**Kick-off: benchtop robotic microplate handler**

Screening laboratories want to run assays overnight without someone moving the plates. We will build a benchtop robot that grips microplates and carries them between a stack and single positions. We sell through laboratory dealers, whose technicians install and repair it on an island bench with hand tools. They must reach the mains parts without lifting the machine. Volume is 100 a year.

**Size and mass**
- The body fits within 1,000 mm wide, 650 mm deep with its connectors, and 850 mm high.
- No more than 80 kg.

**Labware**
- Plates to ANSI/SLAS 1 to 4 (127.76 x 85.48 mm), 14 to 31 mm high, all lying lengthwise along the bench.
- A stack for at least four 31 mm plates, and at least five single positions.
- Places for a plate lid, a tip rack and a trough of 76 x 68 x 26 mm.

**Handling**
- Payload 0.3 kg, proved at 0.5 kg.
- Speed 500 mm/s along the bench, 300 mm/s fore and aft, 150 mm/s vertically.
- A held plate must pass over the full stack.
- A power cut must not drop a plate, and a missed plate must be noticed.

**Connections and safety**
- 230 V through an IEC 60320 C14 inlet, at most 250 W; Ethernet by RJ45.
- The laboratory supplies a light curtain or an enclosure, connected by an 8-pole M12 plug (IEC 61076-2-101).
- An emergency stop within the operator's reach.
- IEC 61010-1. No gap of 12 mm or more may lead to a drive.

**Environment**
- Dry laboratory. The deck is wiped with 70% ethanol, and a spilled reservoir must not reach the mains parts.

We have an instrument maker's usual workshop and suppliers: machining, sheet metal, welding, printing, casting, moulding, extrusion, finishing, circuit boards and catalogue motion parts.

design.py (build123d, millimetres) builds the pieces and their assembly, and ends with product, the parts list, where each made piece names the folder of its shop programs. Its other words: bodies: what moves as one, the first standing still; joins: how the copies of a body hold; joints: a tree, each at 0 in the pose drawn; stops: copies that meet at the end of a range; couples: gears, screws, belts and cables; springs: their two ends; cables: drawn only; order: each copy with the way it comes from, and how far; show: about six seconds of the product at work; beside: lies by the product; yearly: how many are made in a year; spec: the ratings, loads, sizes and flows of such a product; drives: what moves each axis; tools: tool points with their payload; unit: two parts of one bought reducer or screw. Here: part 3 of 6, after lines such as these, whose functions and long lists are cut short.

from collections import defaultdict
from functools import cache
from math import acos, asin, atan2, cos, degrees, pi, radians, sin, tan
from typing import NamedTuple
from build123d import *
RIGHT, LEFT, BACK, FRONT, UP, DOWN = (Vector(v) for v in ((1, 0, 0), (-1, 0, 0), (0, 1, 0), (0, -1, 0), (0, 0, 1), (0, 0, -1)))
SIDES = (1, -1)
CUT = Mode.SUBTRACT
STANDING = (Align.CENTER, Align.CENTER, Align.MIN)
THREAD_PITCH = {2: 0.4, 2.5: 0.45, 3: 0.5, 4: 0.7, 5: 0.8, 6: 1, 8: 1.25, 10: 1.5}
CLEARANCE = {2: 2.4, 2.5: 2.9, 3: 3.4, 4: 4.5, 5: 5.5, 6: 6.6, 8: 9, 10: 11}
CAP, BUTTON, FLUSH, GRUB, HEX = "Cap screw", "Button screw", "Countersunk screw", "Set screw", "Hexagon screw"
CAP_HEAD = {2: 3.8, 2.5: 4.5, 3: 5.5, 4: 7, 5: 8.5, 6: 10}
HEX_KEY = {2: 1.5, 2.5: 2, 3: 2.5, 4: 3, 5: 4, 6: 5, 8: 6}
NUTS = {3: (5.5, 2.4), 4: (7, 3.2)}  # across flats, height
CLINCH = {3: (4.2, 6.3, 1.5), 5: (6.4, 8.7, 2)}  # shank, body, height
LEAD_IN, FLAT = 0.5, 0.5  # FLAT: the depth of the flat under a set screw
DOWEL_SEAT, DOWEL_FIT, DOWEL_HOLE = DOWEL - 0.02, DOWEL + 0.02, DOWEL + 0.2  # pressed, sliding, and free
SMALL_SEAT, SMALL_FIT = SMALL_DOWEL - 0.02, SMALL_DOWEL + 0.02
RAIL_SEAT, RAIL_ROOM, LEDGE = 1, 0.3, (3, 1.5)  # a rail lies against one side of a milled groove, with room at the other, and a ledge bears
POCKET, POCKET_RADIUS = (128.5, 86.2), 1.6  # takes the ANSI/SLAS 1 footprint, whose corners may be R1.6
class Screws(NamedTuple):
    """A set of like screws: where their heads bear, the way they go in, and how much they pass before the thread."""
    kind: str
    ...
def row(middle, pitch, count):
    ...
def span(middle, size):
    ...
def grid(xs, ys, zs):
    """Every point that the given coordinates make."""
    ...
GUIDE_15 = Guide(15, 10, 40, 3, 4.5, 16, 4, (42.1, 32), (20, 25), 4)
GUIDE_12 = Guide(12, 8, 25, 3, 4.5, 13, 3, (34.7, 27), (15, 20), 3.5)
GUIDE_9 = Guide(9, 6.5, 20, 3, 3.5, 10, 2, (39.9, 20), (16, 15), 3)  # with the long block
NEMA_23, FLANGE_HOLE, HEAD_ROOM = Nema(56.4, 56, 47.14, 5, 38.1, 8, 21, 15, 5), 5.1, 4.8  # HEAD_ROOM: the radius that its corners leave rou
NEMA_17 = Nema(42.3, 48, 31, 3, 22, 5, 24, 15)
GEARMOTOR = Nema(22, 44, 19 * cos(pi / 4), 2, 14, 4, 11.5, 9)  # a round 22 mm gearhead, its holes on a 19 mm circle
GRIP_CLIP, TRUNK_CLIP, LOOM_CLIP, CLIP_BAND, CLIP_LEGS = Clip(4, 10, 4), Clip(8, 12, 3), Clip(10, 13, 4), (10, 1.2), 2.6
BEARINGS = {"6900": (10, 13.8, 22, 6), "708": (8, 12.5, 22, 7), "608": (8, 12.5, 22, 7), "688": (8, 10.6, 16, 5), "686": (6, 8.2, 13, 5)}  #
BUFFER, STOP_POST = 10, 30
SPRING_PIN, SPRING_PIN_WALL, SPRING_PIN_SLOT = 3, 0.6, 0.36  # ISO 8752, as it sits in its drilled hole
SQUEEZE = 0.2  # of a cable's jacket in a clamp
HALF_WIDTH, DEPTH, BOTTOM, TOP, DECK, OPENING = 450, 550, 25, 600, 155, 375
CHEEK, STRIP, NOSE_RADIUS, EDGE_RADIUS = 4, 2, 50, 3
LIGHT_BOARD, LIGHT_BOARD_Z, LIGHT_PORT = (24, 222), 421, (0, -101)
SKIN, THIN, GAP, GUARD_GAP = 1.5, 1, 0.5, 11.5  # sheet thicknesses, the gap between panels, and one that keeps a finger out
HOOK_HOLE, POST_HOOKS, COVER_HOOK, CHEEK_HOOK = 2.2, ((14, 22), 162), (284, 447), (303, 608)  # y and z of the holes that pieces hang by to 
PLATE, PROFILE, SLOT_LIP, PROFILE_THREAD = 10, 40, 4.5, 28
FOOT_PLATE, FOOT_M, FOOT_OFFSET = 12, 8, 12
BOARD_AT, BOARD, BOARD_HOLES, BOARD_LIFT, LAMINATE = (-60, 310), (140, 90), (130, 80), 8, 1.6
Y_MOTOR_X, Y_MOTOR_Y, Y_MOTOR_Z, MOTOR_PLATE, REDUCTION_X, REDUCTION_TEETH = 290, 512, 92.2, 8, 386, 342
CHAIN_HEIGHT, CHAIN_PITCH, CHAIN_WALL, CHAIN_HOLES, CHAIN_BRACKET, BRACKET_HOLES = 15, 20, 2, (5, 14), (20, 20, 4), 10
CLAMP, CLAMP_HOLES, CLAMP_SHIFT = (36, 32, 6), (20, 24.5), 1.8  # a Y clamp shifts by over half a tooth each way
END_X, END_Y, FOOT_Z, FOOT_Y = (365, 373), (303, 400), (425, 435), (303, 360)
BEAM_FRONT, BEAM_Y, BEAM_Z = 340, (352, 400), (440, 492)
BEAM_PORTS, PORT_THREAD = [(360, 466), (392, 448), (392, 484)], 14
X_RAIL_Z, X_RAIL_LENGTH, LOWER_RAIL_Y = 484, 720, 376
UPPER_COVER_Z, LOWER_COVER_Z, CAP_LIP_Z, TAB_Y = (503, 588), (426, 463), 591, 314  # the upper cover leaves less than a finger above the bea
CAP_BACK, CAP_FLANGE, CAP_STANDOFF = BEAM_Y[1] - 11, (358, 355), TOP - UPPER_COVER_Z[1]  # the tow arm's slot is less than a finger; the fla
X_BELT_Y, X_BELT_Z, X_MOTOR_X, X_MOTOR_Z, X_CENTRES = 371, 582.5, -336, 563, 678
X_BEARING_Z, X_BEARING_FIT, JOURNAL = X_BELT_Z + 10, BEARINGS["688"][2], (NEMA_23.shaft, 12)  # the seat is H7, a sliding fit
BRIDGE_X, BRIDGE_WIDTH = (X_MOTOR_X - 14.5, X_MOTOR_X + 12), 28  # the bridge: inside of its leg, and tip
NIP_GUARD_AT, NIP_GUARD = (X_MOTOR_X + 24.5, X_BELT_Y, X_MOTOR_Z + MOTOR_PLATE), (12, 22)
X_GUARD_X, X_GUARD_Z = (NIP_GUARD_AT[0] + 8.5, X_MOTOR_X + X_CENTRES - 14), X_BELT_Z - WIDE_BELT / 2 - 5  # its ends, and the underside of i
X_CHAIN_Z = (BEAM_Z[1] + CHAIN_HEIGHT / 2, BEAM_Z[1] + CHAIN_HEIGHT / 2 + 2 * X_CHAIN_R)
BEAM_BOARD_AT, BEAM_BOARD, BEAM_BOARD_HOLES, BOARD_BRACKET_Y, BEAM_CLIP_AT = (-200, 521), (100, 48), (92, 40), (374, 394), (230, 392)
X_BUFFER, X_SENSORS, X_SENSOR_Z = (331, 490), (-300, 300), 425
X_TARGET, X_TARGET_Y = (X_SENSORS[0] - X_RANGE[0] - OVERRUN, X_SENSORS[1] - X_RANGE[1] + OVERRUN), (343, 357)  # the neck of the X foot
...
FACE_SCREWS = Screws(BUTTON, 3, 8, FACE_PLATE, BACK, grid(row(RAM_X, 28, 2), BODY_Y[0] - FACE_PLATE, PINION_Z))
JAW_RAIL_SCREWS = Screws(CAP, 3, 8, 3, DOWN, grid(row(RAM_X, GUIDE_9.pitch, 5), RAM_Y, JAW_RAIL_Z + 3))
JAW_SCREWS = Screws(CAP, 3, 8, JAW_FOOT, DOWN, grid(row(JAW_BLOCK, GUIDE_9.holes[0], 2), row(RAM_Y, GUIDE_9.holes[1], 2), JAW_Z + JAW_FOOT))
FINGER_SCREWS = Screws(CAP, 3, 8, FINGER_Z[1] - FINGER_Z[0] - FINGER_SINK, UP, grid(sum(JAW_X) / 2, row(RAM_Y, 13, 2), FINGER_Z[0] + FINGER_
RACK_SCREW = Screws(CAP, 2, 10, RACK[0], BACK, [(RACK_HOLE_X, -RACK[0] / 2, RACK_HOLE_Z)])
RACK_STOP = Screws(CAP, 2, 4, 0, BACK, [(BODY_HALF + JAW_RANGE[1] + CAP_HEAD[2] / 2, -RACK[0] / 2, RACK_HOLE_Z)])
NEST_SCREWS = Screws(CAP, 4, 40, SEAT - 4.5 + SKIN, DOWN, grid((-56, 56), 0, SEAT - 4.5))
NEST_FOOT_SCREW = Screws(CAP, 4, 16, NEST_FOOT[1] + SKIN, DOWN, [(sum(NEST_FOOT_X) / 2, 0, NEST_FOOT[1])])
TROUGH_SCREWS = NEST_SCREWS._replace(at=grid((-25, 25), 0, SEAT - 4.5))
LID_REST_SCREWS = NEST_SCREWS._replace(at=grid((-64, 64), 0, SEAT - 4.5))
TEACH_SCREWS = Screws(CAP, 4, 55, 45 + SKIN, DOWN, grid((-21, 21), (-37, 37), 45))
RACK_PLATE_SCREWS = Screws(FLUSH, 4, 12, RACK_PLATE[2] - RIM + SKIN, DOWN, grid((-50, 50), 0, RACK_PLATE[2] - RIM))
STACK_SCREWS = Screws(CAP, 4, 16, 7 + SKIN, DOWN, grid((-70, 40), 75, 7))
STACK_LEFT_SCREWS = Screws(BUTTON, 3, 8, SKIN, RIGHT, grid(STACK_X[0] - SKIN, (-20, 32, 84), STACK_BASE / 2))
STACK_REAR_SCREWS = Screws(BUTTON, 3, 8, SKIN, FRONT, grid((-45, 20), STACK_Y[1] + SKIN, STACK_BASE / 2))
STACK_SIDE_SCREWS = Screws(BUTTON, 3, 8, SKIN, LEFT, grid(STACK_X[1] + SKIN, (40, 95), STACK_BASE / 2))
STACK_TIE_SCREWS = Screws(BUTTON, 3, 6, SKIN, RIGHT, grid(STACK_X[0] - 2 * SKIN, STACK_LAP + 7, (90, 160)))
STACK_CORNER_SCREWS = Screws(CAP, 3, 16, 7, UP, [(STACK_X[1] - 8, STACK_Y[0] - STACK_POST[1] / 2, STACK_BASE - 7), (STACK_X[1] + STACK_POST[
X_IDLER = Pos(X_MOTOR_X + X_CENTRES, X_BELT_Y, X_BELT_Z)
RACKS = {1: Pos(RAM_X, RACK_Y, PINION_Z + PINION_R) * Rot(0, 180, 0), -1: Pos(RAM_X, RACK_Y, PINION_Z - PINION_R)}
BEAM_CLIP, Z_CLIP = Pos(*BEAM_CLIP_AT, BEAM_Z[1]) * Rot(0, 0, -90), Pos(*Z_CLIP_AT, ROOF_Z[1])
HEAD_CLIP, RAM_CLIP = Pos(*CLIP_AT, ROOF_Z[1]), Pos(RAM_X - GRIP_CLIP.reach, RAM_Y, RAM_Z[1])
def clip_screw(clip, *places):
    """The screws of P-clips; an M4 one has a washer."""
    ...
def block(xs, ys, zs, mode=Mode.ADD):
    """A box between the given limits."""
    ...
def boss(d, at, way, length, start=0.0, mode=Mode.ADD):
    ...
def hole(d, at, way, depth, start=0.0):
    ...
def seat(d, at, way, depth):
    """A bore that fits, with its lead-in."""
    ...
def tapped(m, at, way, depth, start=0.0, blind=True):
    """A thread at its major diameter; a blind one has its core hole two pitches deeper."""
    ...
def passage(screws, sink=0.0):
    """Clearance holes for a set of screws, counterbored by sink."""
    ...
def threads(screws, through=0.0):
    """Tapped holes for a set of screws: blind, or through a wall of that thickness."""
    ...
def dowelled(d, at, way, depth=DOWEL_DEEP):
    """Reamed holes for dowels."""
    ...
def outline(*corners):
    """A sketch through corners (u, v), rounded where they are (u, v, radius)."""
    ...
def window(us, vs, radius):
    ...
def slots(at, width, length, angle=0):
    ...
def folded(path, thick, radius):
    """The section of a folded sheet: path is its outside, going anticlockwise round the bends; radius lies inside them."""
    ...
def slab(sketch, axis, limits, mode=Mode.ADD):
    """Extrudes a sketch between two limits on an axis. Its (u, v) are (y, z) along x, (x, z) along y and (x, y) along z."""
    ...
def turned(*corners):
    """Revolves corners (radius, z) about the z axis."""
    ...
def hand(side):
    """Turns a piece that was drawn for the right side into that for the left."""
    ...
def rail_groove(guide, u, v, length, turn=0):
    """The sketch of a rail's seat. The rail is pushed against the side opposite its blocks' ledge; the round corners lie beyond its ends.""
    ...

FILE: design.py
def make_cable_guide():
    """Rides on the left foot, and takes trunk and bus round the trough's lip and through the slot. Each is pinched in a groove of its own, with a wall toward lip and strip."""
    def band(width):
        x, z = FOOT_LANE_X - width / 2, FOOT_LANE_Z - width / 2
        return folded([(x, GUIDE_ENDS[1]), (x, z), (GUIDE_ENDS[0], z)], width, GUIDE_R - width / 2)
    with BuildPart() as shoe:
        slab(band(CABLE_WAY_DEEP), "y", GUIDE_Y)
        for (d, y), face, inward in zip(FOOT_LANES.items(), GUIDE_Y, SIDES):
            slab(band(d - SQUEEZE), "y", (face, y + inward * d / 2), CUT)
        threads(GUIDE_SCREWS, CABLE_WAY_DEEP)
    return shoe.part

# ---- Beam ----
BEAM_SHOULDERS = (X_RAIL_Z - GUIDE_15.width / 2, LOWER_RAIL_Y - GUIDE_15.width / 2)  # z of the front rail's, y of the lower rail's


@cache
def beam_section(stock=0):
    """Each rail's seat and shoulder are milled, from this much stock."""
    (front, back), (low, high), (z, y) = BEAM_Y, BEAM_Z, BEAM_SHOULDERS
    faces = [((front - RAIL_SEAT, front), (z - LEDGE[0], z + stock)), ((y - LEDGE[0], y + stock), (low - RAIL_SEAT, low))]
    faces += [((front - stock, front), (z, z + GUIDE_15.width)), ((y, y + GUIDE_15.width), (low - stock, low))] if stock else []
    with BuildSketch() as section:
        for ys, zs in [(BEAM_Y, BEAM_Z), *faces]:
            with Locations((sum(ys) / 2, sum(zs) / 2)):
                Rectangle(ys[1] - ys[0], zs[1] - zs[0])
        add(window((front + 7, back - 4), (low + 7, high - 4), 2), mode=CUT)
        with Locations(*BEAM_PORTS):
            Circle(5.5)
            Circle(2.1, mode=CUT)
    return section.sketch


LEAD_WAYS = grid(X_SENSORS, BEAM_Y[0], LEAD_Z)
BEAM_OUTLET = (-287, 377, BEAM_Z[1])


def cable_notch():
    return window((-END_X[1] - 9, CABLE_NOTCH[0]), (BEAM_Z[0] - 9, CABLE_NOTCH[2]), 5.5)


def make_x_beam():
    with BuildPart() as beam:
        slab(beam_section(), "x", (-END_X[0], END_X[0]))
        for screws in (X_RAIL_SCREWS, LOWER_RAIL_SCREWS):
            threads(screws, 7)
        threads(X_SENSOR_SCREWS)
        for screws in (X_CHAIN_SCREWS, REAR_COVER_SCREWS, BOARD_BRACKET_SCREWS, clip_screw(TRUNK_CLIP, BEAM_CLIP)):
            threads(screws, 4)
        for side in SIDES:
            tapped(5, BEAM_SCREWS.on(side).at, LEFT * side, PORT_THREAD, BEAM_SCREWS.grip, blind=False)
        slab(cable_notch(), "y", (BEAM_Y[0], CABLE_NOTCH[1]), CUT)  # cable ways
        hole(CABLE_HOLE, [BEAM_OUTLET], DOWN, 4)
        hole(LEAD_HOLE, LEAD_WAYS, BACK, 7)
    return beam.part


def end_plate(side):
    with BuildPart() as plate:
        slab(outline((END_Y[0], FOOT_Z[1]), (END_Y[1], FOOT_Z[1]), (END_Y[1], TOP - SKIN, 4), (END_Y[0], TOP - SKIN, 4)), "x", END_X)
        passage(BEAM_SCREWS)
        for screws in (UPPER_COVER_SCREWS, LOWER_COVER_SCREWS):
            threads(screws, END_X[1] - END_X[0])
        tapped(4, [(END_X[0], *X_BUFFER)], RIGHT, END_X[1] - END_X[0], blind=False)
        threads(FOOT_BEAM_SCREWS)
        threads(CAP_SCREWS)
        threads(REAR_END_SCREWS)
        passage(TENSION_SCREWS.moved(X_IDLER) if side > 0 else X_BRACKET_SCREWS.on(-1), 8)
        if side > 0:
            dowelled(SMALL_FIT, FOOT_DOWELS[sum(END_X) / 2], UP)
        hand(side)
    return plate.part


def make_right_end_plate():
    return end_plate(1)


def make_left_end_plate():
    return end_plate(-1)


def make_x_motor_bracket():
    top = X_MOTOR_Z + MOTOR_PLATE
    with BuildPart() as bracket:
        block((-END_X[0], X_MOTOR_X + 29), span(X_BELT_Y, 57), (X_MOTOR_Z, top))
        seat(NEMA_23.pilot + 0.1, [(X_MOTOR_X, X_BELT_Y, X_MOTOR_Z)], UP, MOTOR_PLATE)
        for screws in (X_MOTOR_SCREWS, BRIDGE_SCREWS):
            threads(screws, MOTOR_PLATE)
        threads(X_BRACKET_SCREWS)
        tapped(PIN_STUD[0], [NIP_GUARD_AT], DOWN, MOTOR_PLATE, blind=False)
    return bracket.part


def make_pulley_bridge():
    """Holds the X pulley's outboard bearing, which takes 60% of the belt's pull. It slides over the outer ring, which floats in it, and finds its place there before its screws are tightened."""
    left, low, top, axis = GAP - END_X[0], X_MOTOR_Z + MOTOR_PLATE, TOP - SKIN, [(X_MOTOR_X, X_BELT_Y, X_BEARING_Z)]
    with BuildPart() as bridge:
        slab(outline((left, low), (BRIDGE_X[0], low), (BRIDGE_X[0], X_BEARING_Z), (BRIDGE_X[1], X_BEARING_Z), (BRIDGE_X[1], top), (left, top)), "y", span(X_BELT_Y, BRIDGE_WIDTH))
        seat(X_BEARING_FIT, axis, UP, top - X_BEARING_Z)
        passage(BRIDGE_SCREWS, top - low)
    return bridge.part


def beam_cover(thick, heights, screws):
    """A front cover with a tab turned forward at each end."""
    face = BEAM_FRONT + thick
    slab(folded([(END_X[0], TAB_Y), (END_X[0], face), (-END_X[0], face), (-END_X[0], TAB_Y)], thick, thick), "z", heights)
    for side in SIDES:
        passage(screws.on(side))


def make_upper_beam_cover():
    """Its top flange carries the cap."""
    (low, high), (reach, back) = UPPER_COVER_Z, CAP_FLANGE
    with BuildPart() as cover:
        beam_cover(STRIP, (low, high - 3 * STRIP), UPPER_COVER_SCREWS)
        slab(folded([(back, high), (BEAM_FRONT, high), (BEAM_FRONT, high - 3 * STRIP)], STRIP, STRIP), "x", (-reach, reach))
        passage(CAP_FLANGE_SCREWS)
    return cover.part


def make_x_belt_guard():
    """Hangs from the upper cover's flange, and keeps a finger in the beam's recess off the belt."""
    web, middle, top = CAP_FLANGE[1] + 1, X_GUARD_Z + 7, UPPER_COVER_Z[1] - STRIP
    with BuildPart() as guard:
        slab(folded([(web + THIN, middle), (web + THIN, top), (BEAM_FRONT + 5, top)], THIN, THIN), "x", X_GUARD_X)
        slab(folded([(web, middle), (web, X_GUARD_Z), (X_BELT_Y, X_GUARD_Z)], THIN, THIN), "x", X_GUARD_X)
        passage(CAP_FLANGE_SCREWS)
    return guard.part


def make_lower_beam_cover():
    with BuildPart() as cover:
        beam_cover(SKIN, LOWER_COVER_Z, LOWER_COVER_SCREWS)
    return cover.part


def make_beam_cap():
    with BuildPart() as cap:
        slab(folded([(CAP_BACK, TOP), (BEAM_FRONT, TOP), (BEAM_FRONT, CAP_LIP_Z)], SKIN, SKIN), "x", span(0, 2 * (END_X[0] - GAP)))
        block((-END_X[1], END_X[1]), (BEAM_FRONT + 5, CAP_BACK), (TOP - SKIN, TOP))
        hole(CLINCH[3][0], [(x, y, TOP) for x, y, _ in CAP_FLANGE_SCREWS.at], DOWN, SKIN)  # flush standoffs
        for side in SIDES:
            passage(CAP_SCREWS.on(side))
    return cap.part


def make_rear_beam_cover():
    """Rises to the cap, and leaves the tow arm a slot that no finger enters."""
    with BuildPart() as cover:
        slab(window((-END_X[1], END_X[1]), (BEAM_Z[0], TOP - SKIN), 2), "y", (BEAM_Y[1], BEAM_Y[1] + STRIP))
        for screws in (REAR_COVER_SCREWS, *map(REAR_END_SCREWS.on, SIDES)):
            passage(screws)
    return cover.part


def make_board_bracket():
    (front, back), top = BOARD_BRACKET_Y, BEAM_BOARD_AT[1] + BEAM_BOARD[1] / 2 + 1
    with BuildPart() as bracket:
        slab(folded([(front, top), (front, BEAM_Z[1]), (back, BEAM_Z[1])], SKIN, SKIN), "x", span(BEAM_BOARD_AT[0], BEAM_BOARD[0] + 4))
        passage(BOARD_BRACKET_SCREWS)
        hole(CLINCH[3][0], [(x, front, z) for x, _, z in BEAM_BOARD_SCREWS.at], BACK, SKIN)
    return bracket.part


# ---- Head ----
def make_x_carriage():
    blocks = X_RAIL_Z + GUIDE_15.block[1] / 2
    with BuildPart() as plate:
        block(COLUMN_X, CARRIAGE_Y, CARRIAGE_Z)
        block(COLUMN_X, (CARRIAGE_Y[1], CARRIAGE_Y[1] + LEDGE[1]), (blocks, blocks + LEDGE[0]))
        dowelled(DOWEL_SEAT, COLUMN_DOWELS, FRONT, PLATE)
        for zs in ((430, 462), (506, 558)):
            slab(window((COLUMN_X[0] + 14, COLUMN_X[1] - 14), zs, 6), "y", CARRIAGE_Y, CUT)
        passage(X_BLOCK_SCREWS, PLATE)
        passage(X_FOOT_SCREWS, PLATE)
        tapped(3, [(x, CARRIAGE_Y[0], z) for x, _, z in COLUMN_SCREWS.at], BACK, PLATE, blind=False)
        for screws in (TOW_SCREWS, *CHEEK_SCREWS.values()):
            threads(screws)
    return plate.part


def make_x_foot():
    """Only its neck passes under the X sensors."""
    with BuildPart() as foot:
        block(span(sum(X_BLOCKS) / 2, 76), (CARRIAGE_Y[1], LOWER_RAIL_Y + 18), X_FOOT_Z)
        for xs in ((X_TARGET[0] - 60, X_TARGET[0]), (X_TARGET[1], X_TARGET[1] + 60)):
            slab(window(xs, X_TARGET_Y, 3.5), "z", X_FOOT_Z, CUT)
        passage(LOWER_BLOCK_SCREWS, 8)
        threads(X_FOOT_SCREWS)
    return foot.part


def column_cheek(side):
    x = COLUMN_X[side > 0]
    with BuildPart() as cheek:
        block((x, x + side * COLUMN_CHEEK), (BACKPLATE_Y[0], CARRIAGE_Y[1]), (COLUMN_Z if side > 0 else FINGER_RELIEF[1], HOOD_Z[0] - GAP))
        passage(CHEEK_SCREWS[side])
        if side > 0:
            hole(HOOK_HOLE, [(x, *CHEEK_HOOK)], RIGHT, COLUMN_CHEEK)
    return cheek.part


def make_right_column_cheek():
    return column_cheek(1)


def make_left_column_cheek():
    return column_cheek(-1)


def make_backplate():
    with BuildPart() as plate:
        block(COLUMN_X, BACKPLATE_Y, (COLUMN_Z, HOOD_Z[1] - LID))
        slab(window((RAM_X - 14, RAM_X + 6), (682, 730), 6), "y", BACKPLATE_Y, CUT)
        slab(window((GRIP_LANE_X - 6, Z_RAIL_X - 12), (698, 736), 6), "y", BACKPLATE_Y, CUT)  # cable way
        slab(window((COLUMN_X[0] - 20, FINGER_RELIEF[0]), (COLUMN_Z - 20, FINGER_RELIEF[1]), 6), "y", BACKPLATE_Y, CUT)  # the left finger rises here
        slab(window((COLUMN_X[0] + 8, Z_RAIL_X - 12), (470, 555), 6), "y", BACKPLATE_Y, CUT)
        slab(rail_groove(GUIDE_12, Z_RAIL_X, Z_RAIL_Z, Z_RAIL_LENGTH, 90), "y", (BACKPLATE_Y[0], Z_RAIL_Y), CUT)
        dowelled(DOWEL_FIT, [(x, BACKPLATE_Y[1], z) for x, _, z in COLUMN_DOWELS], FRONT, PLATE)
        passage(COLUMN_SCREWS, PLATE)
        passage(LOWER_SUPPORT_SCREWS)
        passage(TOP_SUPPORT_SCREWS)
        threads(Z_RAIL_SCREWS, PLATE)
        threads(Z_SENSOR_SCREWS, PLATE)
        tapped(3, [(x, BACKPLATE_Y[1], z) for x, _, z in HEAD_BOARD_SCREWS.at], FRONT, 7)
        for screws in (LID_SCREWS, *CHEEK_SCREWS.values()):
            threads(screws)
    return plate.part


def make_tow_arm():
    """Carries the X belt's clamp, the moving end of the X chain, and the clamp that leads the cables up to the arch."""
    low, top, wing = X_CHAIN_Z[1] - CHAIN_HEIGHT / 2 - 1, CARRIAGE_Z[1] + TOW_SHEET, (CABLE_CLAMP_Z[0] - 4, CABLE_CLAMP_Z[1] + 2)
    with BuildPart() as arm:
        slab(folded([(TOW_Y[1], low), (TOW_Y[1], top), (CARRIAGE_Y[0] - 3, top)], TOW_SHEET, TOW_SHEET), "x", span(TOW_X, CLAMP[0]))
        slab(outline((TOW_X, low), (TOW_END + 4, low, 3), (TOW_END + 4, wing[0], 3), *[(CABLE_CLAMP_X[1], z, 2) for z in wing], (TOW_X, wing[1])), "y", TOW_Y)
        passage(TOW_SCREWS)
        passage(PAD_SCREWS)
        hole(CLINCH[3][0], X_TOW_SCREWS.at, BACK, TOW_SHEET, X_TOW_SCREWS.grip)
        for screws in (ARCH_FOOT_SCREWS, CABLE_CLAMP_SCREWS):
            threads(screws, TOW_SHEET)
    return arm.part


def make_cable_clamp():
    """Pinches the head's two cables flat on the tow arm, in the middle of the beam's slot."""
    with BuildPart() as clamp:
        block(CABLE_CLAMP_X, (TOW_Y[1], TOW_Y[1] + CABLE_CLAMP_THICK), CABLE_CLAMP_Z)
        block(span(TOW_CABLE_X, 2 * TOW_CABLE + SQUEEZE), (TOW_Y[1], TOW_Y[1] + TOW_CABLE - SQUEEZE), CABLE_CLAMP_Z, CUT)
        passage(CABLE_CLAMP_SCREWS)
    return clamp.part


def make_lower_screw_block():
    left, back = HEAD_X[0] + SKIN, BACKPLATE_Y[0]
    with BuildPart() as support:
        slab(outline((left, RAM_Y - 11), (SCREW_X + 9.5, RAM_Y - 11, 4), (SCREW_X + 9.5, back - 13, 3.5), (SCREW_X + 25, back - 13), (SCREW_X + 25, back), (left, back)), "z", LOWER_BLOCK_Z)
        seat(FOOT_BEARING_FIT, [(SCREW_X, RAM_Y, LOWER_BLOCK_Z[1])], DOWN, BEARINGS["686"][3] + 1)
        hole(10.5, [(SCREW_X, RAM_Y, LOWER_BLOCK_Z[1])], DOWN, 12)
        tapped(4, [(SCREW_X, Z_BUFFER_Y, LOWER_BLOCK_Z[1])], DOWN, 12, blind=False)
        threads(LOWER_SUPPORT_SCREWS)
        threads(COVER_FOOT_SCREWS)
    return support.part


Z_BELT_ANGLE = degrees(atan2(Z_MOTOR_AT[1] - RAM_Y, Z_MOTOR_AT[0] - SCREW_X))


def make_top_screw_block():
    (x, y), (low, high), back = Z_MOTOR_AT, TOP_BLOCK_Z, BACKPLATE_Y[0]
    with BuildPart() as support:
        slab(outline((SCREW_X - 18, back), (SCREW_X - 18, RAM_Y - 20, 4), (CLIP_AT[0] - 5, RAM_Y - 32, 8), (CLIP_AT[0] - 5, CLIP_AT[1] - 9, 3), (x - 23, CLIP_AT[1] - 9, 5.5), (x - 23, y - 22.5, 3), (x + 25, y - 22.5, 3), (x + 25, y + 23, 3), (SCREW_X + 30, RAM_Y, 6), (SCREW_X + 30, back)), "z", TOP_BLOCK_Z)
        slab(window((x - 60, x + 40), (y - 40, y + 24), 1), "z", (low, Z_MOTOR_Z), CUT)
        seat(BEARINGS["708"][2], [(SCREW_X, RAM_Y, high)], DOWN, high - BEARING_Z)
        hole(18, [(SCREW_X, RAM_Y, high)], DOWN, high - low)
        slab(slots([Z_MOTOR_AT], NEMA_17.pilot + 0.2, NEMA_17.pilot + 2.2, Z_BELT_ANGLE), "z", TOP_BLOCK_Z, CUT)  # the motor slides to tension its belt
        slab(slots([p[:2] for p in Z_MOTOR_SCREWS.at], CLEARANCE[3], CLEARANCE[3] + 2, Z_BELT_ANGLE), "z", TOP_BLOCK_Z, CUT)
        tapped(4, [(SCREW_X, Z_BUFFER_Y, low)], UP, 9.5)
        tapped(ROOF_SCREWS.m, [(*at, high) for at in ROOF_POSTS], DOWN, 7)
        threads(RETAINER_SCREWS.moved(Pos(0, 0, high - BEARING_TOP)))
        threads(TOP_SUPPORT_SCREWS)
    return support.part


def make_bearing_retainer():
    heights = (BEARING_TOP, BEARING_TOP + RETAINER_SCREWS.grip)
    with BuildPart() as retainer:
        slab(window(span(SCREW_X, 32), span(RAM_Y, 32), 5), "z", heights)
        hole(18, [(SCREW_X, RAM_Y, heights[0])], UP, RETAINER_SCREWS.grip)
        passage(RETAINER_SCREWS)
    return retainer.part


def make_pulley_guard():
    """A roof on three standoffs over the ball screw's pulley and its belt. The four leads that cross there lie on it, in two clips."""
    left, right, back, step, tongue = SCREW_X - 19, SCREW_X + 29, BACKPLATE_Y[0] - 1, Z_CLIP_AT[1] - 16, (CLIP_AT[0] - 5, CLIP_AT[0] + 16)
    with BuildPart() as roof:
        slab(outline((left, back, 2), (left, step, 2), (tongue[0], step, 2), *[(x, CLIP_AT[1] - 7, 2) for x in tongue], (tongue[1], step + 3, 6), (right, RAM_Y + 4, 6), (right, back, 2)), "z", ROOF_Z)
        passage(ROOF_SCREWS)
        for screws in (clip_screw(GRIP_CLIP, HEAD_CLIP), clip_screw(TRUNK_CLIP, Z_CLIP)):
            threads(screws, ROOF_SCREWS.grip)
    return roof.part


def make_z_slide():
    blocks, heights = Z_RAIL_X - GUIDE_12.block[1] / 2, (YOKE_Z[1], SLIDE_TOP)
    with BuildPart() as slide:
        block((blocks - LEDGE[0], Z_RAIL_X + 14.5), SLIDE_Y, heights)
        block((blocks - LEDGE[0], blocks), (SLIDE_Y[1], SLIDE_Y[1] + LEDGE[1]), heights)
        passage(Z_BLOCK_SCREWS, 8)
        threads(YOKE_SCREWS)
        dowelled(SMALL_FIT, YOKE_DOWELS, UP)
    return slide.part


def make_yoke():
    """Joins the ball nut, the slide and the ram."""
    low, high = YOKE_Z
    with BuildPart() as yoke:
        slab(outline((SCREW_X - 18, RAM_Y - 18, 5), (SCREW_X + 20, RAM_Y - 18), (Z_RAIL_X, RAM_Y - 12, 8), (RAM_X + 10, RAM_Y - 12, 6), (RAM_X + 10, RAM_Y + 10, 6), (RAM_X - 12, SLIDE_Y[1] + 2),
                     (SCREW_X + 28, SLIDE_Y[1] + 2, 8), (SCREW_X + 20, RAM_Y + 22), (SCREW_X - 18, RAM_Y + 22, 5)), "z", YOKE_Z)
        seat(24.1, [(SCREW_X, RAM_Y, high)], DOWN, high - low)
        seat(RAM_FIT, [(RAM_X, RAM_Y, low)], UP, high - low)
        passage(YOKE_SCREWS, 8)
        threads(NUT_SCREWS)
        threads(RAM_SET_SCREWS, 7)
        hole(SPRING_PIN, [RAM_PINS[YOKE_PIN]], BACK, 2 * YOKE_PIN, -YOKE_PIN)
        dowelled(SMALL_SEAT, YOKE_DOWELS, DOWN)
    return yoke.part


def make_ram():
    """A spring pin at each end carries and clocks the gripper; the set screws beside it take up the play. Both pins are driven on the bench, and stay in."""
    length = RAM_Z[1] - RAM_Z[0]
    with BuildPart() as ram:
        Cylinder(RAM_D / 2, length, align=STANDING)
        chamfer(ram.edges().filter_by(GeomType.CIRCLE), LEAD_IN)
        hole(SPRING_PIN, [(0, -RAM_D / 2, z - RAM_Z[0]) for _, _, z in RAM_PINS.values()], BACK, RAM_D)
        tapped(GRIP_CLIP.m, [(0, 0, length)], DOWN, 2 * GRIP_CLIP.m)
    return ram.part


def make_head_cover():
    (left, right), (low, high) = HEAD_X, HEAD_Z
    with BuildPart() as cover:
        slab(folded([(left, HEAD_SEAM), (left, HEAD_FRONT + HEAD_FACET[1]), (left + HEAD_FACET[0], HEAD_FRONT), (right, HEAD_FRONT), (right, HEAD_RETURN)], SKIN, 3), "z", HEAD_Z)
        block((left, left + SKIN), (HEAD_RETURN, HEAD_SEAM), (HOOD_Z[1] + 1, high), CUT)
        passage(COVER_LID_SCREWS)
        passage(COVER_FOOT_SCREWS)
    return cover.part


HOOD_PLAN = [(HOOD_X - HOOD_FACET, HEAD_RETURN + 1), (HOOD_X, HEAD_RETURN + 1 + HOOD_FACET), (HOOD_X, CARRIAGE_Y[1]), (HEAD_X[0], CARRIAGE_Y[1]), (HEAD_X[0], HEAD_SEAM + 1)]


def make_hood():
    with BuildPart() as hood:
        slab(folded(HOOD_PLAN, SKIN, SKIN), "z", (HOOD_Z[0], HOOD_Z[1] + 1))
        slab(window((RAM_X - 1, RAM_X + 8.5), (HOOD_Z[0] - 10, ARCH_Z + ARCH_R + 8), 3), "y", (CARRIAGE_Y[1] - SKIN, CARRIAGE_Y[1]), CUT)  # it drops over the plugged cables
        passage(HOOD_SCREWS)
        hole(CLINCH[3][0], ARCH_TOP_SCREWS.at, FRONT, SKIN, ARCH_TOP_SCREWS.grip)
    return hood.part


def make_head_lid():
    left, right, front, back = HEAD_X[0] + SKIN, HEAD_X[1] - SKIN - GAP, HEAD_FRONT + SKIN + GAP, CARRIAGE_Y[1] - SKIN
    low, high, side = HOOD_Z[1] - LID, HOOD_Z[1], HOOD_X - SKIN - GAP
    with BuildPart() as lid:
        slab(outline((left, front + HEAD_FACET[1], 3.5), (left + HEAD_FACET[0], front, 3.5), (right, front, 3.5), (right, HEAD_RETURN + 2, 4), (side, HEAD_RETURN + 2 + HOOD_FACET, 3), (side, back, 2), (left, back, 2)), "z", (low, HEAD_Z[1]))
        block((left, HOOD_X), (HEAD_RETURN, back), (high, HEAD_Z[1]), CUT)
        seat(CAP_SPIGOT + 0.2, [(*CAP_AT, high)], DOWN, LID)  # access to the Z belt
        passage(LID_SCREWS, LID)
        threads(TOP_CAP_SCREWS, LID)
        threads(COVER_LID_SCREWS)
        threads(HOOD_SCREWS)
    return lid.part


def make_top_cap():
    with BuildPart() as cap:
        turned((0, -CAP_SPIGOT_HEIGHT), (CAP_SPIGOT / 2 - LEAD_IN, -CAP_SPIGOT_HEIGHT), (CAP_SPIGOT / 2, LEAD_IN - CAP_SPIGOT_HEIGHT), (CAP_SPIGOT / 2, 0), (CAP_D / 2, 0), (CAP_D / 2, CAP_HEIGHT - 1.5), (CAP_D / 2 - 1.5, CAP_HEIGHT), (0, CAP_HEIGHT))
        passage(TOP_CAP_SCREWS.moved(Pos(*CAP_AT, HOOD_Z[1]).inverse()), CAP_HEIGHT)
    return cap.part


# ---- Gripper ----
COLLAR_PLACE = Pos(RAM_X, RAM_Y, ADAPTER_Z[1])

def make_collar():
    """Stays on the ram; the gripper comes off it by two screws."""
    top, neck, local = COLLAR_TOP - ADAPTER_Z[1], COLLAR_NECK / 2, COLLAR_PLACE.inverse()
    with BuildPart() as collar:
        turned((COLLAR_BORE / 2, 0), (COLLAR_D / 2, 0), (COLLAR_D / 2, COLLAR_FLANGE), (neck, COLLAR_FLANGE), (neck, top - 9), (7.5, top - 7.5), (7.5, top - LEAD_IN), (7.5 - LEAD_IN, top), (COLLAR_BORE / 2, top))
        seat(RAM_FIT, [(0, 0, top)], DOWN, COLLAR_TOP - RAM_Z[0])
        passage(COLLAR_SCREWS.moved(local))
        threads(COLLAR_SET_SCREWS.moved(local), 5)
        hole(SPRING_PIN, [(0, -neck, COLLAR_PIN_Z - ADAPTER_Z[1])], BACK, COLLAR_NECK)
        dowelled(SMALL_FIT, [(local * Pos(p)).position for p in COLLAR_DOWELS], UP, COLLAR_FLANGE)
    return collar.part


def make_adapter():
    with BuildPart() as adapter:
        slab(window(span(RAM_X, 28), (BODY_Y[0] + 1, RAM_Y + 18), 1.5), "z", ADAPTER_Z)
        slab(window(span(RAM_X, 10), (BODY_Y[0] - 9, BODY_Y[0] + 5), 2.2), "z", (ADAPTER_Z[0], ADAPTER_Z[0] + 5), CUT)  # notch in its front
        tapped(3, [(RAM_X + 14, RAM_Y - 6, sum(ADAPTER_Z) / 2)], LEFT, 5)  # takes an accessory
        passage(ADAPTER_SCREWS, 8)
        threads(COLLAR_SCREWS)
        dowelled(SMALL_SEAT, COLLAR_DOWELS, DOWN, ADAPTER_Z[1] - ADAPTER_Z[0])
        dowelled(SMALL_SEAT, ADAPTER_DOWELS, UP, ADAPTER_Z[1] - ADAPTER_Z[0])
    return adapter.part


def rack_way(k):
    return window(span(RAM_X, 2 * BODY_HALF + 12), sorted(PINION_Z + k * z for z in (PINION_R - MODULE - 0.2, PINION_R + RACK[1] - MODULE + 0.1)), 2.8)


def make_gripper_body():
    """Holds the motor, and guides a rack above and a rack below its pinion."""
    (left, right), (low, high), front = span(RAM_X, 2 * BODY_HALF), BODY_Z, BODY_Y[0]
    with BuildPart() as body:
        slab(outline((left, high, 1), (left, low + 3), (RAM_X - 16, low), (RAM_X - 12, low, 2.2), (RAM_X - 12, BAR_Z[1]), (RAM_X + 12, BAR_Z[1]), (RAM_X + 12, low, 2.2), (RAM_X + 16, low), (right, low + 3), (right, high, 1)), "y", BODY_Y)
        for k in SIDES:
            slab(rack_way(k), "y", (front, front + RACK_WAY), CUT)
        hole(12.5, [(RAM_X, front, PINION_Z)], BACK, BODY_Y[1] - front)
        hole(GEARMOTOR.side + 1, [(RAM_X, BODY_Y[1], PINION_Z)], FRONT, BODY_Y[1] - GRIP_MOTOR_Y)
        seat(GEARMOTOR.pilot + 0.05, [(RAM_X, GRIP_MOTOR_Y, PINION_Z)], FRONT, 2)
        dowelled(SMALL_FIT, ADAPTER_DOWELS, DOWN)
        dowelled(SMALL_FIT, BAR_DOWELS, UP)
        passage(GRIP_MOTOR_SCREWS, 12)
        for screws in (FACE_SCREWS, ADAPTER_SCREWS, BAR_SCREWS):
            threads(screws)
    return body.part


def make_gripper_face():
    with BuildPart() as face:
        slab(window(span(RAM_X, 2 * BODY_HALF), span(PINION_Z, 24), 1), "y", (BODY_Y[0] - FACE_PLATE, BODY_Y[0]))
        passage(FACE_SCREWS)
        hole(2.2, [(x, y, z - 8) for x, y, z in FACE_SCREWS.at], BACK, FACE_PLATE)  # grease holes
    return face.part


def make_cross_bar():
    with BuildPart() as bar:
        block(span(RAM_X, 2 * BAR_HALF), (BODY_Y[0], BAR_BACK), BAR_Z)
        block(span(RAM_X, 2 * BAR_HALF), span(RAM_Y, 2 * (BAR_BACK - RAM_Y)), (JAW_RAIL_Z + RAIL_SEAT, BAR_Z[1]), CUT)  # the blocks pass under the motor
        block(span(RAM_X, 2 * BAR_HALF), span(RAM_Y + RAIL_ROOM / 2, GUIDE_9.width + RAIL_ROOM), (JAW_RAIL_Z, BAR_Z[1]), CUT)  # the rail's seat: it lies against the front side
        dowelled(SMALL_SEAT, BAR_DOWELS, DOWN, BAR_Z[1] - BAR_Z[0])
        hole(3.2, grid(row(RAM_X, 2 * BAR_HALF - 12, 2), BODY_Y[0], sum(BAR_Z) / 2), BACK, 4)  # for the pins of the teaching gauge
        passage(BAR_SCREWS, 8)
        threads(JAW_RAIL_SCREWS)
    return bar.part


def jaw(side):
    """Drawn from the ram's axis in x. The drive's peak tips its block with 4.2 N m, under a third of the block's 18.6."""
    rack = RACK_SCREW.moved(Pos(-RAM_X, 0, 0) * RACKS[side]).on(side)
    with BuildPart() as plate:
        block(JAW_X, (RACK_Y + RACK[0] / 2, JAW_BACK), (FINGER_Z[1], rack.at[0][2] + 4))
        block((JAW_BLOCK - 11.5, JAW_X[0]), span(RAM_Y, 2 * (JAW_BACK - RAM_Y)), (JAW_Z, JAW_Z + JAW_FOOT))
        hole(RAIL_POCKET[0], [(JAW_X[0], RAM_Y, JAW_RAIL_Z + GUIDE_9.rail_height / 2)], RIGHT, RAIL_POCKET[1])
        passage(JAW_SCREWS)
        threads(FINGER_SCREWS)
        threads(rack)
        tapped(3, [(JAW_X[0], RAM_Y, SPRING_Z)], RIGHT, JAW_X[1] - JAW_X[0], blind=False)  # spring post
        hole(2.2, [(JAW_X[1], RAM_Y, JAW_Z - 2)], LEFT, JAW_X[1] - JAW_X[0])  # grease hole, in line with the ball block's
        hand(side)
    return plate.part


def make_right_jaw():
    return jaw(1)


def make_left_jaw():
    return jaw(-1)


BACKLASH = 0.05


def make_rack():
    flank, half = tan(radians(20)), TOOTH_PITCH / 4 + BACKLASH / 2
    with BuildPart() as rack:
        block(RACK_ENDS, span(0, RACK[0]), (MODULE - RACK[1], MODULE))
        with BuildSketch(Plane.XZ):
            with Locations(*[(k * TOOTH_PITCH, 0) for k in range(RACK_GAPS[0], RACK_GAPS[1] + 1)]):
                Polygon(*[(k * (half + z * flank), z) for k, z in ((-1, MODULE), (-1, -1.25 * MODULE), (1, -1.25 * MODULE), (1, MODULE))], align=None)
        extrude(amount=RACK[0], both=True, mode=CUT)
        passage(RACK_SCREW)
        threads(RACK_STOP, RACK[0])
    return rack.part


PINION_FACE, PINION_HUB, PINION_BORE = 4.5, (8.5, 5.5), GEARMOTOR.shaft + 0.01
PINION_SET_SCREW = Screws(GRUB, 3, 3, 0, LEFT, [(GEARMOTOR.shaft / 2 - FLAT + 3, 0, PINION_FACE + PINION_HUB[1] / 2)])  # bears on the shaft's flat


def make_pinion():
    base, tip, root = PINION_R * cos(radians(20)), PINION_R + MODULE, PINION_R - 1.25 * MODULE

    def flank(r):
        roll = acos(min(1, base / r))
        return (TOOTH_PITCH / 4 - BACKLASH / 2) / PINION_R + tan(radians(20)) - radians(20) - tan(roll) + roll
    radii = (root - 0.2, base, PINION_R, PINION_R + MODULE / 2, tip)
    half = [(r * cos(flank(r)), r * sin(flank(r)) + (0.2 if r < root else 0)) for r in radii]
    with BuildPart() as pinion:
        with BuildSketch():
            Circle(root)
            with PolarLocations(0, PINION_TEETH):
                Polygon(*[(u, -v) for u, v in half], *half[::-1], align=None)
        extrude(amount=PINION_FACE)
        boss(PINION_HUB[0], [(0, 0, PINION_FACE)], UP, PINION_HUB[1])
        hole(PINION_BORE, [(0, 0, 0)], UP, PINION_FACE + PINION_HUB[1])
        threads(PINION_SET_SCREW, 4)
    return pinion.part


def make_finger():
    """Drawn from the ram's axis, under the jaw, which stands in its rebate. Its screws are sunk, so that a tall plate can be gripped low down."""
    thick, wide = FINGER_THICK, PIN_Y + 6
    with BuildPart() as finger:
        slab(outline((JAW_X[0] - 2, -12, 2), (JAW_X[1], -12), (PIN_X - 6, -wide, 2), (PIN_X + 8, -wide, 3), (PIN_X + 8, wide, 3), (PIN_X - 6, wide, 2), (JAW_X[1], 12), (JAW_X[0] - 2, 12, 2)), "z", (0, thick))
        slab(window((JAW_X[1] + 5, PIN_X + 3), (-12, 12), 3.5), "z", (0, thick), CUT)
        block((0, JAW_X[1]), (-wide, wide), (thick - FINGER_REBATE, thick), CUT)
        passage(FINGER_SCREWS.moved(Pos(0, -RAM_Y, -FINGER_Z[0])), FINGER_SINK)
        tapped(4, grid(PIN_X, (-PIN_Y, PIN_Y), 0), UP, thick, blind=False)
    return finger.part


def stud(m, length):
    """Corners of a threaded end under z = 0, with its relief."""
    pitch = THREAD_PITCH[m]
    return [(0, -length), (m / 2 - 0.7 * pitch, -length), (m / 2, 0.7 * pitch - length), (m / 2, -1.5 * pitch), (m / 2 - 0.7 * pitch, -1.5 * pitch), (m / 2 - 0.7 * pitch, 0)]


def post(m, length, *corners):
    """Plain round: it is set with thread locker, and tightened with a collet key."""
    with BuildPart() as pin:
        turned(*stud(m, length), *corners)
    return pin.part


def make_stop_post():
    with BuildPart() as stop:
        turned(*stud(*STOP_STUD), (6, 0), (6, STOP_POST - LEAD_IN), (6 - LEAD_IN, STOP_POST), (0, STOP_POST))
        tapped(SMALL_STUD[0], [(0, 0, STOP_POST)], DOWN, SMALL_STUD[1])
    return stop.part


def make_nip_guard():
    """Stands between the X belt's runs, where they meet the motor's pulley."""
    r, height = NIP_GUARD[0] / 2, NIP_GUARD[1]
    return post(*PIN_STUD, (r, 0), (r, height - LEAD_IN), (r - LEAD_IN, height), (0, height))


def make_finger_pin():
    return post(*PIN_STUD, (PIN_D / 2, 0), (PIN_D / 2, PIN_LENGTH - LEAD_IN), (PIN_D / 2 - LEAD_IN, PIN_LENGTH), (0, PIN_LENGTH))


def make_jaw_spring():
    with BuildPart() as spring:
        Cylinder(SPRING_D / 2, SPRING_LENGTH, align=STANDING)
        hole(SPRING_D - 2 * SPRING_WIRE, [(0, 0, 0)], UP, SPRING_LENGTH)
    return spring.part


# ---- Deck furniture, drawn from the deck's face ----
def make_nest_base():
    with BuildPart() as base:
        slab(window(span(0, NEST_BASE[0]), span(0, NEST_BASE[1]), 4), "z", (0, NEST_BASE[2]))
        slab(window(span(0, 100), span(0, NEST_BASE[1] - 10), 6), "z", (0, NEST_BASE[2]), CUT)
        passage(NEST_SCREWS)
    return base.part


def plate_channel(length, top):
    """The seat of a microplate between two side walls with lead-ins."""
    half = POCKET[1] / 2
    slab(outline((-half, SEAT), (half, SEAT), (half, top - 1), (half + 1, top), (-half - 1, top), (-half, top - 1)), "x", span(0, length), CUT)


def make_nest_tray():
    top = SEAT + RIM
    with BuildPart() as tray:
        block(span(0, NEST[0]), span(0, NEST[1]), (NEST_BASE[2], top))
        for x, y, _ in NEST_POSTS:  # the posts locate the tray
            reach = NEST_POST[0] / 2 + 0.25
            slab(window(span(x + 10 * x / abs(x), 20 + 2 * reach), span(y + 10 * y / abs(y), 20 + 2 * reach), reach), "z", (NEST_BASE[2], top), CUT)
        plate_channel(NEST[0], top)
        slab(window(span(0, 100), span(0, 64), 6), "z", (NEST_BASE[2], top), CUT)
        passage(NEST_SCREWS, 10)
    return tray.part


def make_nest_post():
    r, height = NEST_POST[0] / 2, NEST_POST[1]
    with BuildPart() as pin:
        turned(*stud(STUD_M, STUD_LENGTH), (r, 0), (r, height - 1.5), (r - 1.5, height), (0, height))
        hole(TOMMY_HOLE[0], [(0, -r, TOMMY_HOLE[1])], BACK, 2 * r)  # for the bar that tightens it
    return pin.part


def make_nest_foot():
    """Lies against the two right posts of a nest."""
    (left, right), end = NEST_FOOT_X, NEST_FOOT[0] / 2
    with BuildPart() as foot:
        slab(outline((left, -end), (right, -end, 8), (right, end, 8), (left, end)), "z", (0, NEST_FOOT[1]))
        hole(NEST_POST[0] + 0.4, [p for p in NEST_POSTS if p[0] > 0], UP, NEST_FOOT[1])
        passage(NEST_FOOT_SCREW)
    return foot.part


def make_datum_post():
    r, height = NEST_POST[0] / 2, NEST_POST[1]
    return post(STUD_M, STUD_LENGTH, (r, 0), (r, height - 1.5), (r - 1.5, height), (3, height), (3, height + 7), (2, height + 8), (0, height + 8))


def make_deck_pin():
    return post(STUD_M, STUD_LENGTH, (5, 0), (5, 6.5), (4.5, 7), (3.25, 7), (3.25, 24.5), (2.75, 25), (0, 25))


def make_deck_knob():
    return post(STUD_M, STUD_LENGTH, (7, 0), (7, 7), (6.5, 7.5), (3.25, 7.5), (3.25, 12), (2.75, 12.5), (0, 12.5))


def plate_pocket(size=POCKET):
    return window(span(0, size[0]), span(0, size[1]), POCKET_RADIUS)


def corner_lugs(pocket, seat_height, top):
    """Leaves four corners with lead-ins standing round a seat."""
    slab(plate_pocket(pocket), "z", (seat_height, top), CUT)
    chamfer(faces().sort_by(Axis.Z)[-1].inner_wires()[0].edges(), NEST_LEAD_IN)
    block(span(0, 100), span(0, NEST[1]), (seat_height, top), CUT)
    block(span(0, NEST[0]), span(0, 2 * STACK_GAP), (seat_height, top), CUT)  # the fingers pass


def make_black_nest():
    with BuildPart() as nest:
        slab(window(span(0, NEST[0]), span(0, NEST[1]), 4), "z", (0, SEAT + NEST_LUG))
        corner_lugs(POCKET, SEAT, SEAT + NEST_LUG)
        slab(window(span(0, 100), span(0, NEST[1] - 8), 7), "z", (0, SEAT - 3), CUT)
        passage(NEST_SCREWS, 10)
        hole(DOWEL_HOLE, NEST_DOWELS, UP, SEAT)
    return nest.part


def make_lid_rest():
    with BuildPart() as rest:
        slab(window(span(0, LID_REST[0]), span(0, LID_REST[1]), 4), "z", (0, LID_REST[2]))
        corner_lugs(LID_POCKET, LID_SEAT, LID_REST[2])
        slab(window(span(0, 114), span(0, LID_REST[1] - 8), 9), "z", (0, LID_SEAT - 4), CUT)
        passage(LID_REST_SCREWS, 10)
    return rest.part


def make_teach_block():
    with BuildPart() as pad:
        slab(window(span(0, TEACH[0]), span(0, TEACH[1]), 2), "z", (0, TEACH[2]))
        slab(window(span(0, 48), span(0, 62), 9), "z", (0, TEACH[2] - 5), CUT)
        hole(3.2, grid(TEACH[0] / 2, -26, (30, 40)), LEFT, 3)  # for the pins of the teaching gauge
        passage(TEACH_SCREWS, 10)
    return pad.part


def make_trough_holder():
    rim, top, (length, width) = SEAT + 6, SEAT + 22, (side + 10 for side in TROUGH[:2])
    with BuildPart() as holder:
        slab(window(span(0, length), span(0, width), 4), "z", (0, top))
        slab(window(span(0, TROUGH[0] + 0.8), span(0, TROUGH[1] + 0.8), 4.2), "z", (SEAT, top), CUT)
        block(span(0, length - 22), span(0, width), (rim, top), CUT)  # a post is left at each corner
        block(span(0, length), span(0, width - 22), (rim, top), CUT)
        slab(window(span(0, 36), span(0, TROUGH[1] - 4), 7), "z", (0, top), CUT)
        passage(TROUGH_SCREWS, 10)
    return holder.part


def make_rack_plate():
    with BuildPart() as plate:
        slab(window(span(0, RACK_PLATE[0]), span(0, RACK_PLATE[1]), 5), "z", (0, RACK_PLATE[2]))
        slab(plate_pocket(), "z", (RACK_PLATE[2] - RIM, RACK_PLATE[2]), CUT)
        passage(RACK_PLATE_SCREWS)
    return plate.part


def make_stack_base():
    """Its milled sides stand the sheet guides upright, and its top the corner guide."""
    (left, right), (front, back), out, step = STACK_X, STACK_Y, STACK_POST[1] + STACK_LEDGE, STACK_FLANGE_END + 4
    with BuildPart() as base:
        slab(outline((left, front, 2), (step, front, 3.5), (step, front - out, 2), (right + out, front - out, 3), (right + out, -PIN_Y), (right, -PIN_Y), (right, back, 2), (left, back, 2)), "z", (0, STACK_BASE))
        slab(window((-46, 46), (-30, 30), 8), "z", (0, STACK_BASE), CUT)
        for x, y, _ in grid((-PIN_X - 4, PIN_X + 4), (-PIN_Y, PIN_Y), 0):  # the finger pins pass, so that Z ends on its buffer
            slab(window(span(x, 24), span(y, 13), 3.2), "z", (0, STACK_BASE), CUT)
        hole(4.2, [(46, front - out, STACK_BASE / 2)], BACK, 6)  # for the pin of the teaching gauge
        slab(window((-56, 26), (60, 96), 8), "z", (0, STACK_BASE), CUT)
        passage(STACK_SCREWS, 10)
        passage(STACK_CORNER_SCREWS, 10)
        hole(DOWEL_HOLE, STACK_DOWELS, UP, STACK_BASE)
        dowelled(SMALL_SEAT, STACK_POST_DOWEL, DOWN, STACK_BASE)
        tapped(STUD_M, STACK_RODS, DOWN, STACK_BASE, blind=False)
        for screws in (STACK_LEFT_SCREWS, STACK_REAR_SCREWS, STACK_SIDE_SCREWS):
            threads(screws)
    return base.part


STACK_LEFT, STACK_RIGHT, STACK_FRONT, STACK_BACK = STACK_X[0] - SKIN, STACK_X[1] + SKIN, STACK_Y[0] - SKIN, STACK_Y[1] + SKIN
FLARE_Z = STACK_TOP - STACK_FLARE[1]
FLARE_ROOT = FLARE_Z - 3


def make_stack_left_guide():
    """Stands on the deck. In front of the plates its top is a flared tab."""
    with BuildPart() as guide:
        slab(folded([(STACK_LEFT, STACK_Y[1] - 2), (STACK_LEFT, STACK_FRONT), (STACK_FLANGE_END, STACK_FRONT)], SKIN, SKIN), "z", (0, STACK_TOP))
        block((STACK_LEFT, STACK_FLANGE_END), (STACK_FRONT, STACK_FRONT + 5), (FLARE_ROOT, STACK_TOP), CUT)
        slab(folded([(STACK_Y[0], FLARE_ROOT), (STACK_Y[0], FLARE_Z), (STACK_Y[0] - STACK_FLARE[0], STACK_TOP)], SKIN, SKIN), "x", (STACK_LEFT + 5, STACK_FLANGE_END))
        passage(STACK_LEFT_SCREWS)
        hole(CLINCH[3][0], STACK_TIE_SCREWS.at, RIGHT, SKIN, STACK_TIE_SCREWS.grip)
    return guide.part


def make_stack_rear_guide():
    """Stands on the deck, and is tied to the left guide up to the top, so that the two are one channel. Beside the plates its top is a flared tab."""
    tab, lap = (STACK_GAP, STACK_GAP + 16), STACK_LEFT - SKIN
    with BuildPart() as guide:
        slab(folded([(STACK_RIGHT, STACK_GAP), (STACK_RIGHT, STACK_BACK), (lap, STACK_BACK), (lap, STACK_LAP)], SKIN, SKIN), "z", (0, STACK_TOP))
        block((0, STACK_RIGHT), (tab[0], tab[1] + 2), (FLARE_ROOT, STACK_TOP), CUT)
        slab(folded([(STACK_X[1] + STACK_FLARE[0], STACK_TOP), (STACK_X[1], FLARE_Z), (STACK_X[1], FLARE_ROOT)], SKIN, SKIN), "y", tab)
        for screws in (STACK_REAR_SCREWS, STACK_SIDE_SCREWS, STACK_TIE_SCREWS):
            passage(screws)
    return guide.part


def make_stack_corner_guide():
    """A solid angle on a dowel and two screws. The gap behind it lets the right finger down the stack."""
    (leg, thick), right, front = STACK_POST, STACK_X[1], STACK_Y[0]
    with BuildPart() as guide:
        block((right - leg, right + thick), (front - thick, -STACK_GAP), (STACK_BASE, STACK_TOP))
        block(STACK_X, STACK_Y, (STACK_BASE, STACK_TOP), CUT)
        for z, flare in ((FLARE_Z, 0), (STACK_TOP, STACK_FLARE[0])):
            with BuildSketch(Plane.XY.offset(z)):
                Rectangle(*[side + 2 * flare for side in STACK_POCKET])
        loft(mode=CUT)
        hole(4.2, [(right + thick, -STACK_GAP - 6, 28)], LEFT, 3)  # for the pin of the teaching gauge
        dowelled(SMALL_FIT, STACK_POST_DOWEL, UP)
        threads(STACK_CORNER_SCREWS)
    return guide.part


def make_stack_rod():
    r, height = STACK_ROD / 2, STACK_TOP - STACK_BASE
    return post(STUD_M, STUD_LENGTH, (r, 0), (r, height - STACK_FLARE[1]), (r - STACK_FLARE[0], height), (0, height))


# ---- Circuit boards, bare ----
BOARD_HOLE = 3.2
CONTROLLER_PORTS = {
    "supply": (-50, -36), "relay": (-4, -37), "motors": (46, -35), "network": (-58, 0),
    "Y motor": (-44, 37), "Y encoder": (-26, 37), "fan": (-12, 37), "light": (-3, 37), "Y home": (7, 37), "Y end": (18, 37), "bus": (32, 37), "trunk": (48, 36)}
BEAM_BOARD_PORTS = {"trunk": (-36, 4), "bus": (-31, 19), "X motor": (-31, -18), "X encoder": (-13, -19), "X home": (-16, 19), "X end": (-5, 19), "head power": (34, 4), "head bus": (30, 19)}
HEAD_PORTS = {"Z motor": (-25, -29), "Z brake": (-13, -30), "Z encoder": (1, -30), "grip": (21, -30), "head power": (36, -16), "head bus": (27, -1), "Z end": (-28, 30), "Z home": (-18, 30)}
DRIVERS_AT = {"Y": (53, 0, 90), "X": (4, 0, 0), "Z": (-20, -8, 0), "grip": (10, 21, 0)}  # place and turn on its board


def bare_board(size, holes=None, pegs=()):
    with BuildPart() as board:
        Box(*size, LAMINATE, align=STANDING)
        if holes:
            hole(BOARD_HOLE, grid(row(0, holes[0], 2), row(0, holes[1], 2), 0), UP, LAMINATE)
        for peg in pegs:
            hole(3.25, [peg], UP, LAMINATE)
    return board.part


def make_controller_board():
    x, y = CONTROLLER_PORTS["network"]
    return bare_board(BOARD, BOARD_HOLES, grid(x - 2, row(y, 11.43, 2), 0))  # the RJ45 jack's pegs


def make_beam_board():
    return bare_board(BEAM_BOARD, BEAM_BOARD_HOLES)


def make_head_board():
    return bare_board(HEAD_BOARD, HEAD_BOARD_HOLES)


def make_light_board():
    return bare_board(LIGHT_BOARD)


# ---- Bought fasteners ----
def hexagon(across, limits, mode=Mode.ADD):
    with BuildSketch() as shape:
        RegularPolygon(across / 2, 6, major_radius=False)
    slab(shape.sketch, "z", limits, mode)


def ring(outside, inside, limits):
    with BuildPart() as part:
        turned((inside / 2, limits[0]), (outside / 2, limits[0]), (outside / 2, limits[1]), (inside / 2, limits[1]))
    return part.part


@cache
def make_screw(kind, m, length):
    r, tip, key = m / 2, 0.12 * m, HEX_KEY[m]
    shank = [(0, -length), (r - tip, -length), (r, tip - length)]
    with BuildPart() as screw:
        if kind == CAP:
            head = CAP_HEAD[m] / 2
            turned(*shank, (r, 0), (head, 0), (head, 0.9 * m), (head - 0.1 * m, m), (0, m))
            hexagon(key, (0.45 * m, m), CUT)
        elif kind == BUTTON:
            turned(*shank, (r, 0), (0.95 * m, 0), (0.95 * m, 0.08 * m), (0.78 * m, 0.34 * m), (0.42 * m, 0.55 * m), (0, 0.55 * m))
            hexagon(0.62 * m, (0.2 * m, 0.55 * m), CUT)
        elif kind == FLUSH:
            turned(*shank, (r, -0.62 * m), (1.12 * m, 0), (0, 0))
            hexagon(0.62 * m, (-0.44 * m, 0), CUT)
        elif kind == HEX:
            turned(*shank, (r, 0), (0, 0))
            hexagon(NUTS[m][0], (0, 0.7 * m))
        else:
            turned(*shank, (r, 0), (0, 0))
            hexagon(0.5 * m, (-0.39 * length, 0), CUT)
    return screw.part


def make_nut(m, across, height):
    with BuildPart() as nut:
        hexagon(across, (0, height))
        hole(m, [(0, 0, 0)], UP, height)
    return nut.part


def make_pin(d, length):
    with BuildPart() as pin:
        Cylinder(d / 2, length, align=STANDING)
        chamfer(pin.edges().filter_by(GeomType.CIRCLE), 0.1 * d)
    return pin.part


def make_spring_pin(length):
    """Drawn from its middle, with its slot toward x."""
    r, end = SPRING_PIN / 2, length / 2
    with BuildPart() as pin:
        turned((r - SPRING_PIN_WALL, -end), (r - 0.3, -end), (r, 0.6 - end), (r, end - 0.6), (r - 0.3, end), (r - SPRING_PIN_WALL, end))
        block((0, r), span(0, SPRING_PIN_SLOT), (-end, end), CUT)
    return pin.part


def make_clinch_nut(m):
    shank, body, height = CLINCH[m]
    with BuildPart() as nut:
        turned((m / 2, -0.9), (shank / 2, -0.9), (shank / 2, 0), (body / 2, 0), (body / 2, height), (m / 2, height))
    return nut.part


def make_flush_stud(m, length):
    with BuildPart() as pin:
        turned((0, 0), (m / 2, 0), (m / 2, length - LEAD_IN), (m / 2 - LEAD_IN, length), (0, length))
    return pin.part


def make_standoff(length):
    with BuildPart() as standoff:
        hexagon(5.5, (0, length))
        boss(3, [(0, 0, 0)], DOWN, 6)
        hole(3, [(0, 0, length)], DOWN, min(length - 1.5, 8))
    return standoff.part


def make_slot_nut():
    with BuildPart() as nut:
        slab(outline((-6.75, 0), (-6.75, -4), (-4.4, -6.4), (4.4, -6.4), (6.75, -4), (6.75, 0), (3.9, 0), (3.9, 1.2), (-3.9, 1.2), (-3.9, 0)), "x", (-8, 14))
        hole(4, [(0, 0, 1.2)], DOWN, 7.6)
    return nut.part


def make_buffer():
    with BuildPart() as buffer:
        turned((0, -8), (2, -8), (2, 0), (5, 0), (5, BUFFER, 1), (0, BUFFER))
    return buffer.part


def make_spring_anchor():
    with BuildPart() as anchor:
        turned((0, -6), (1.5, -6), (1.5, 0), (2.9, 0), (2.9, 8), (0, 8))
        hole(2, [(0, -3, JAW_X[0] - SPRING_LENGTH / 2)], BACK, 6)
    return anchor.part


FOOT_D, FOOT_PAD, FOOT_THREAD, LOCK_NUT = 50, 3, (17, 37), (30, 6)


def make_foot():
    with BuildPart() as foot:
        turned((0, FOOT_PAD), (FOOT_D / 2, FOOT_PAD), (FOOT_D / 2, 12, 2), (11, 13), (9, FOOT_THREAD[0]), *[(FOOT_M / 2, z) for z in FOOT_THREAD], (0, FOOT_THREAD[1]))
    return foot.part


def make_foot_nut():
    r, height = LOCK_NUT[0] / 2, LOCK_NUT[1]
    with BuildPart() as nut:
        turned((FOOT_M / 2, 0), (r, 0, 1), (r, height - 1, 0.5), (8, height - 1), (8, height), (FOOT_M / 2, height))
    return nut.part


def make_foot_pad():
    with BuildPart() as pad:
        turned((0, 0), (FOOT_D / 2 - 1, 0, 1), (FOOT_D / 2 - 1, FOOT_PAD), (0, FOOT_PAD))
    return pad.part


def make_grip_pad():
    return ring(PAD_D, PIN_D - 0.25, (PIN_LENGTH - LEAD_IN - 10, PIN_LENGTH - LEAD_IN))


def make_grommet(d, bore, length, flange):
    """Presses into a hole of diameter d, under z = 0."""
    with BuildPart() as grommet:
        boss(1.03 * d, [(0, 0, 0)], DOWN, length)
        if flange:
            boss(d + 3, [(0, 0, 0)], UP, flange)
        hole(bore, [(0, 0, flange)], DOWN, length + flange)
    return grommet.part
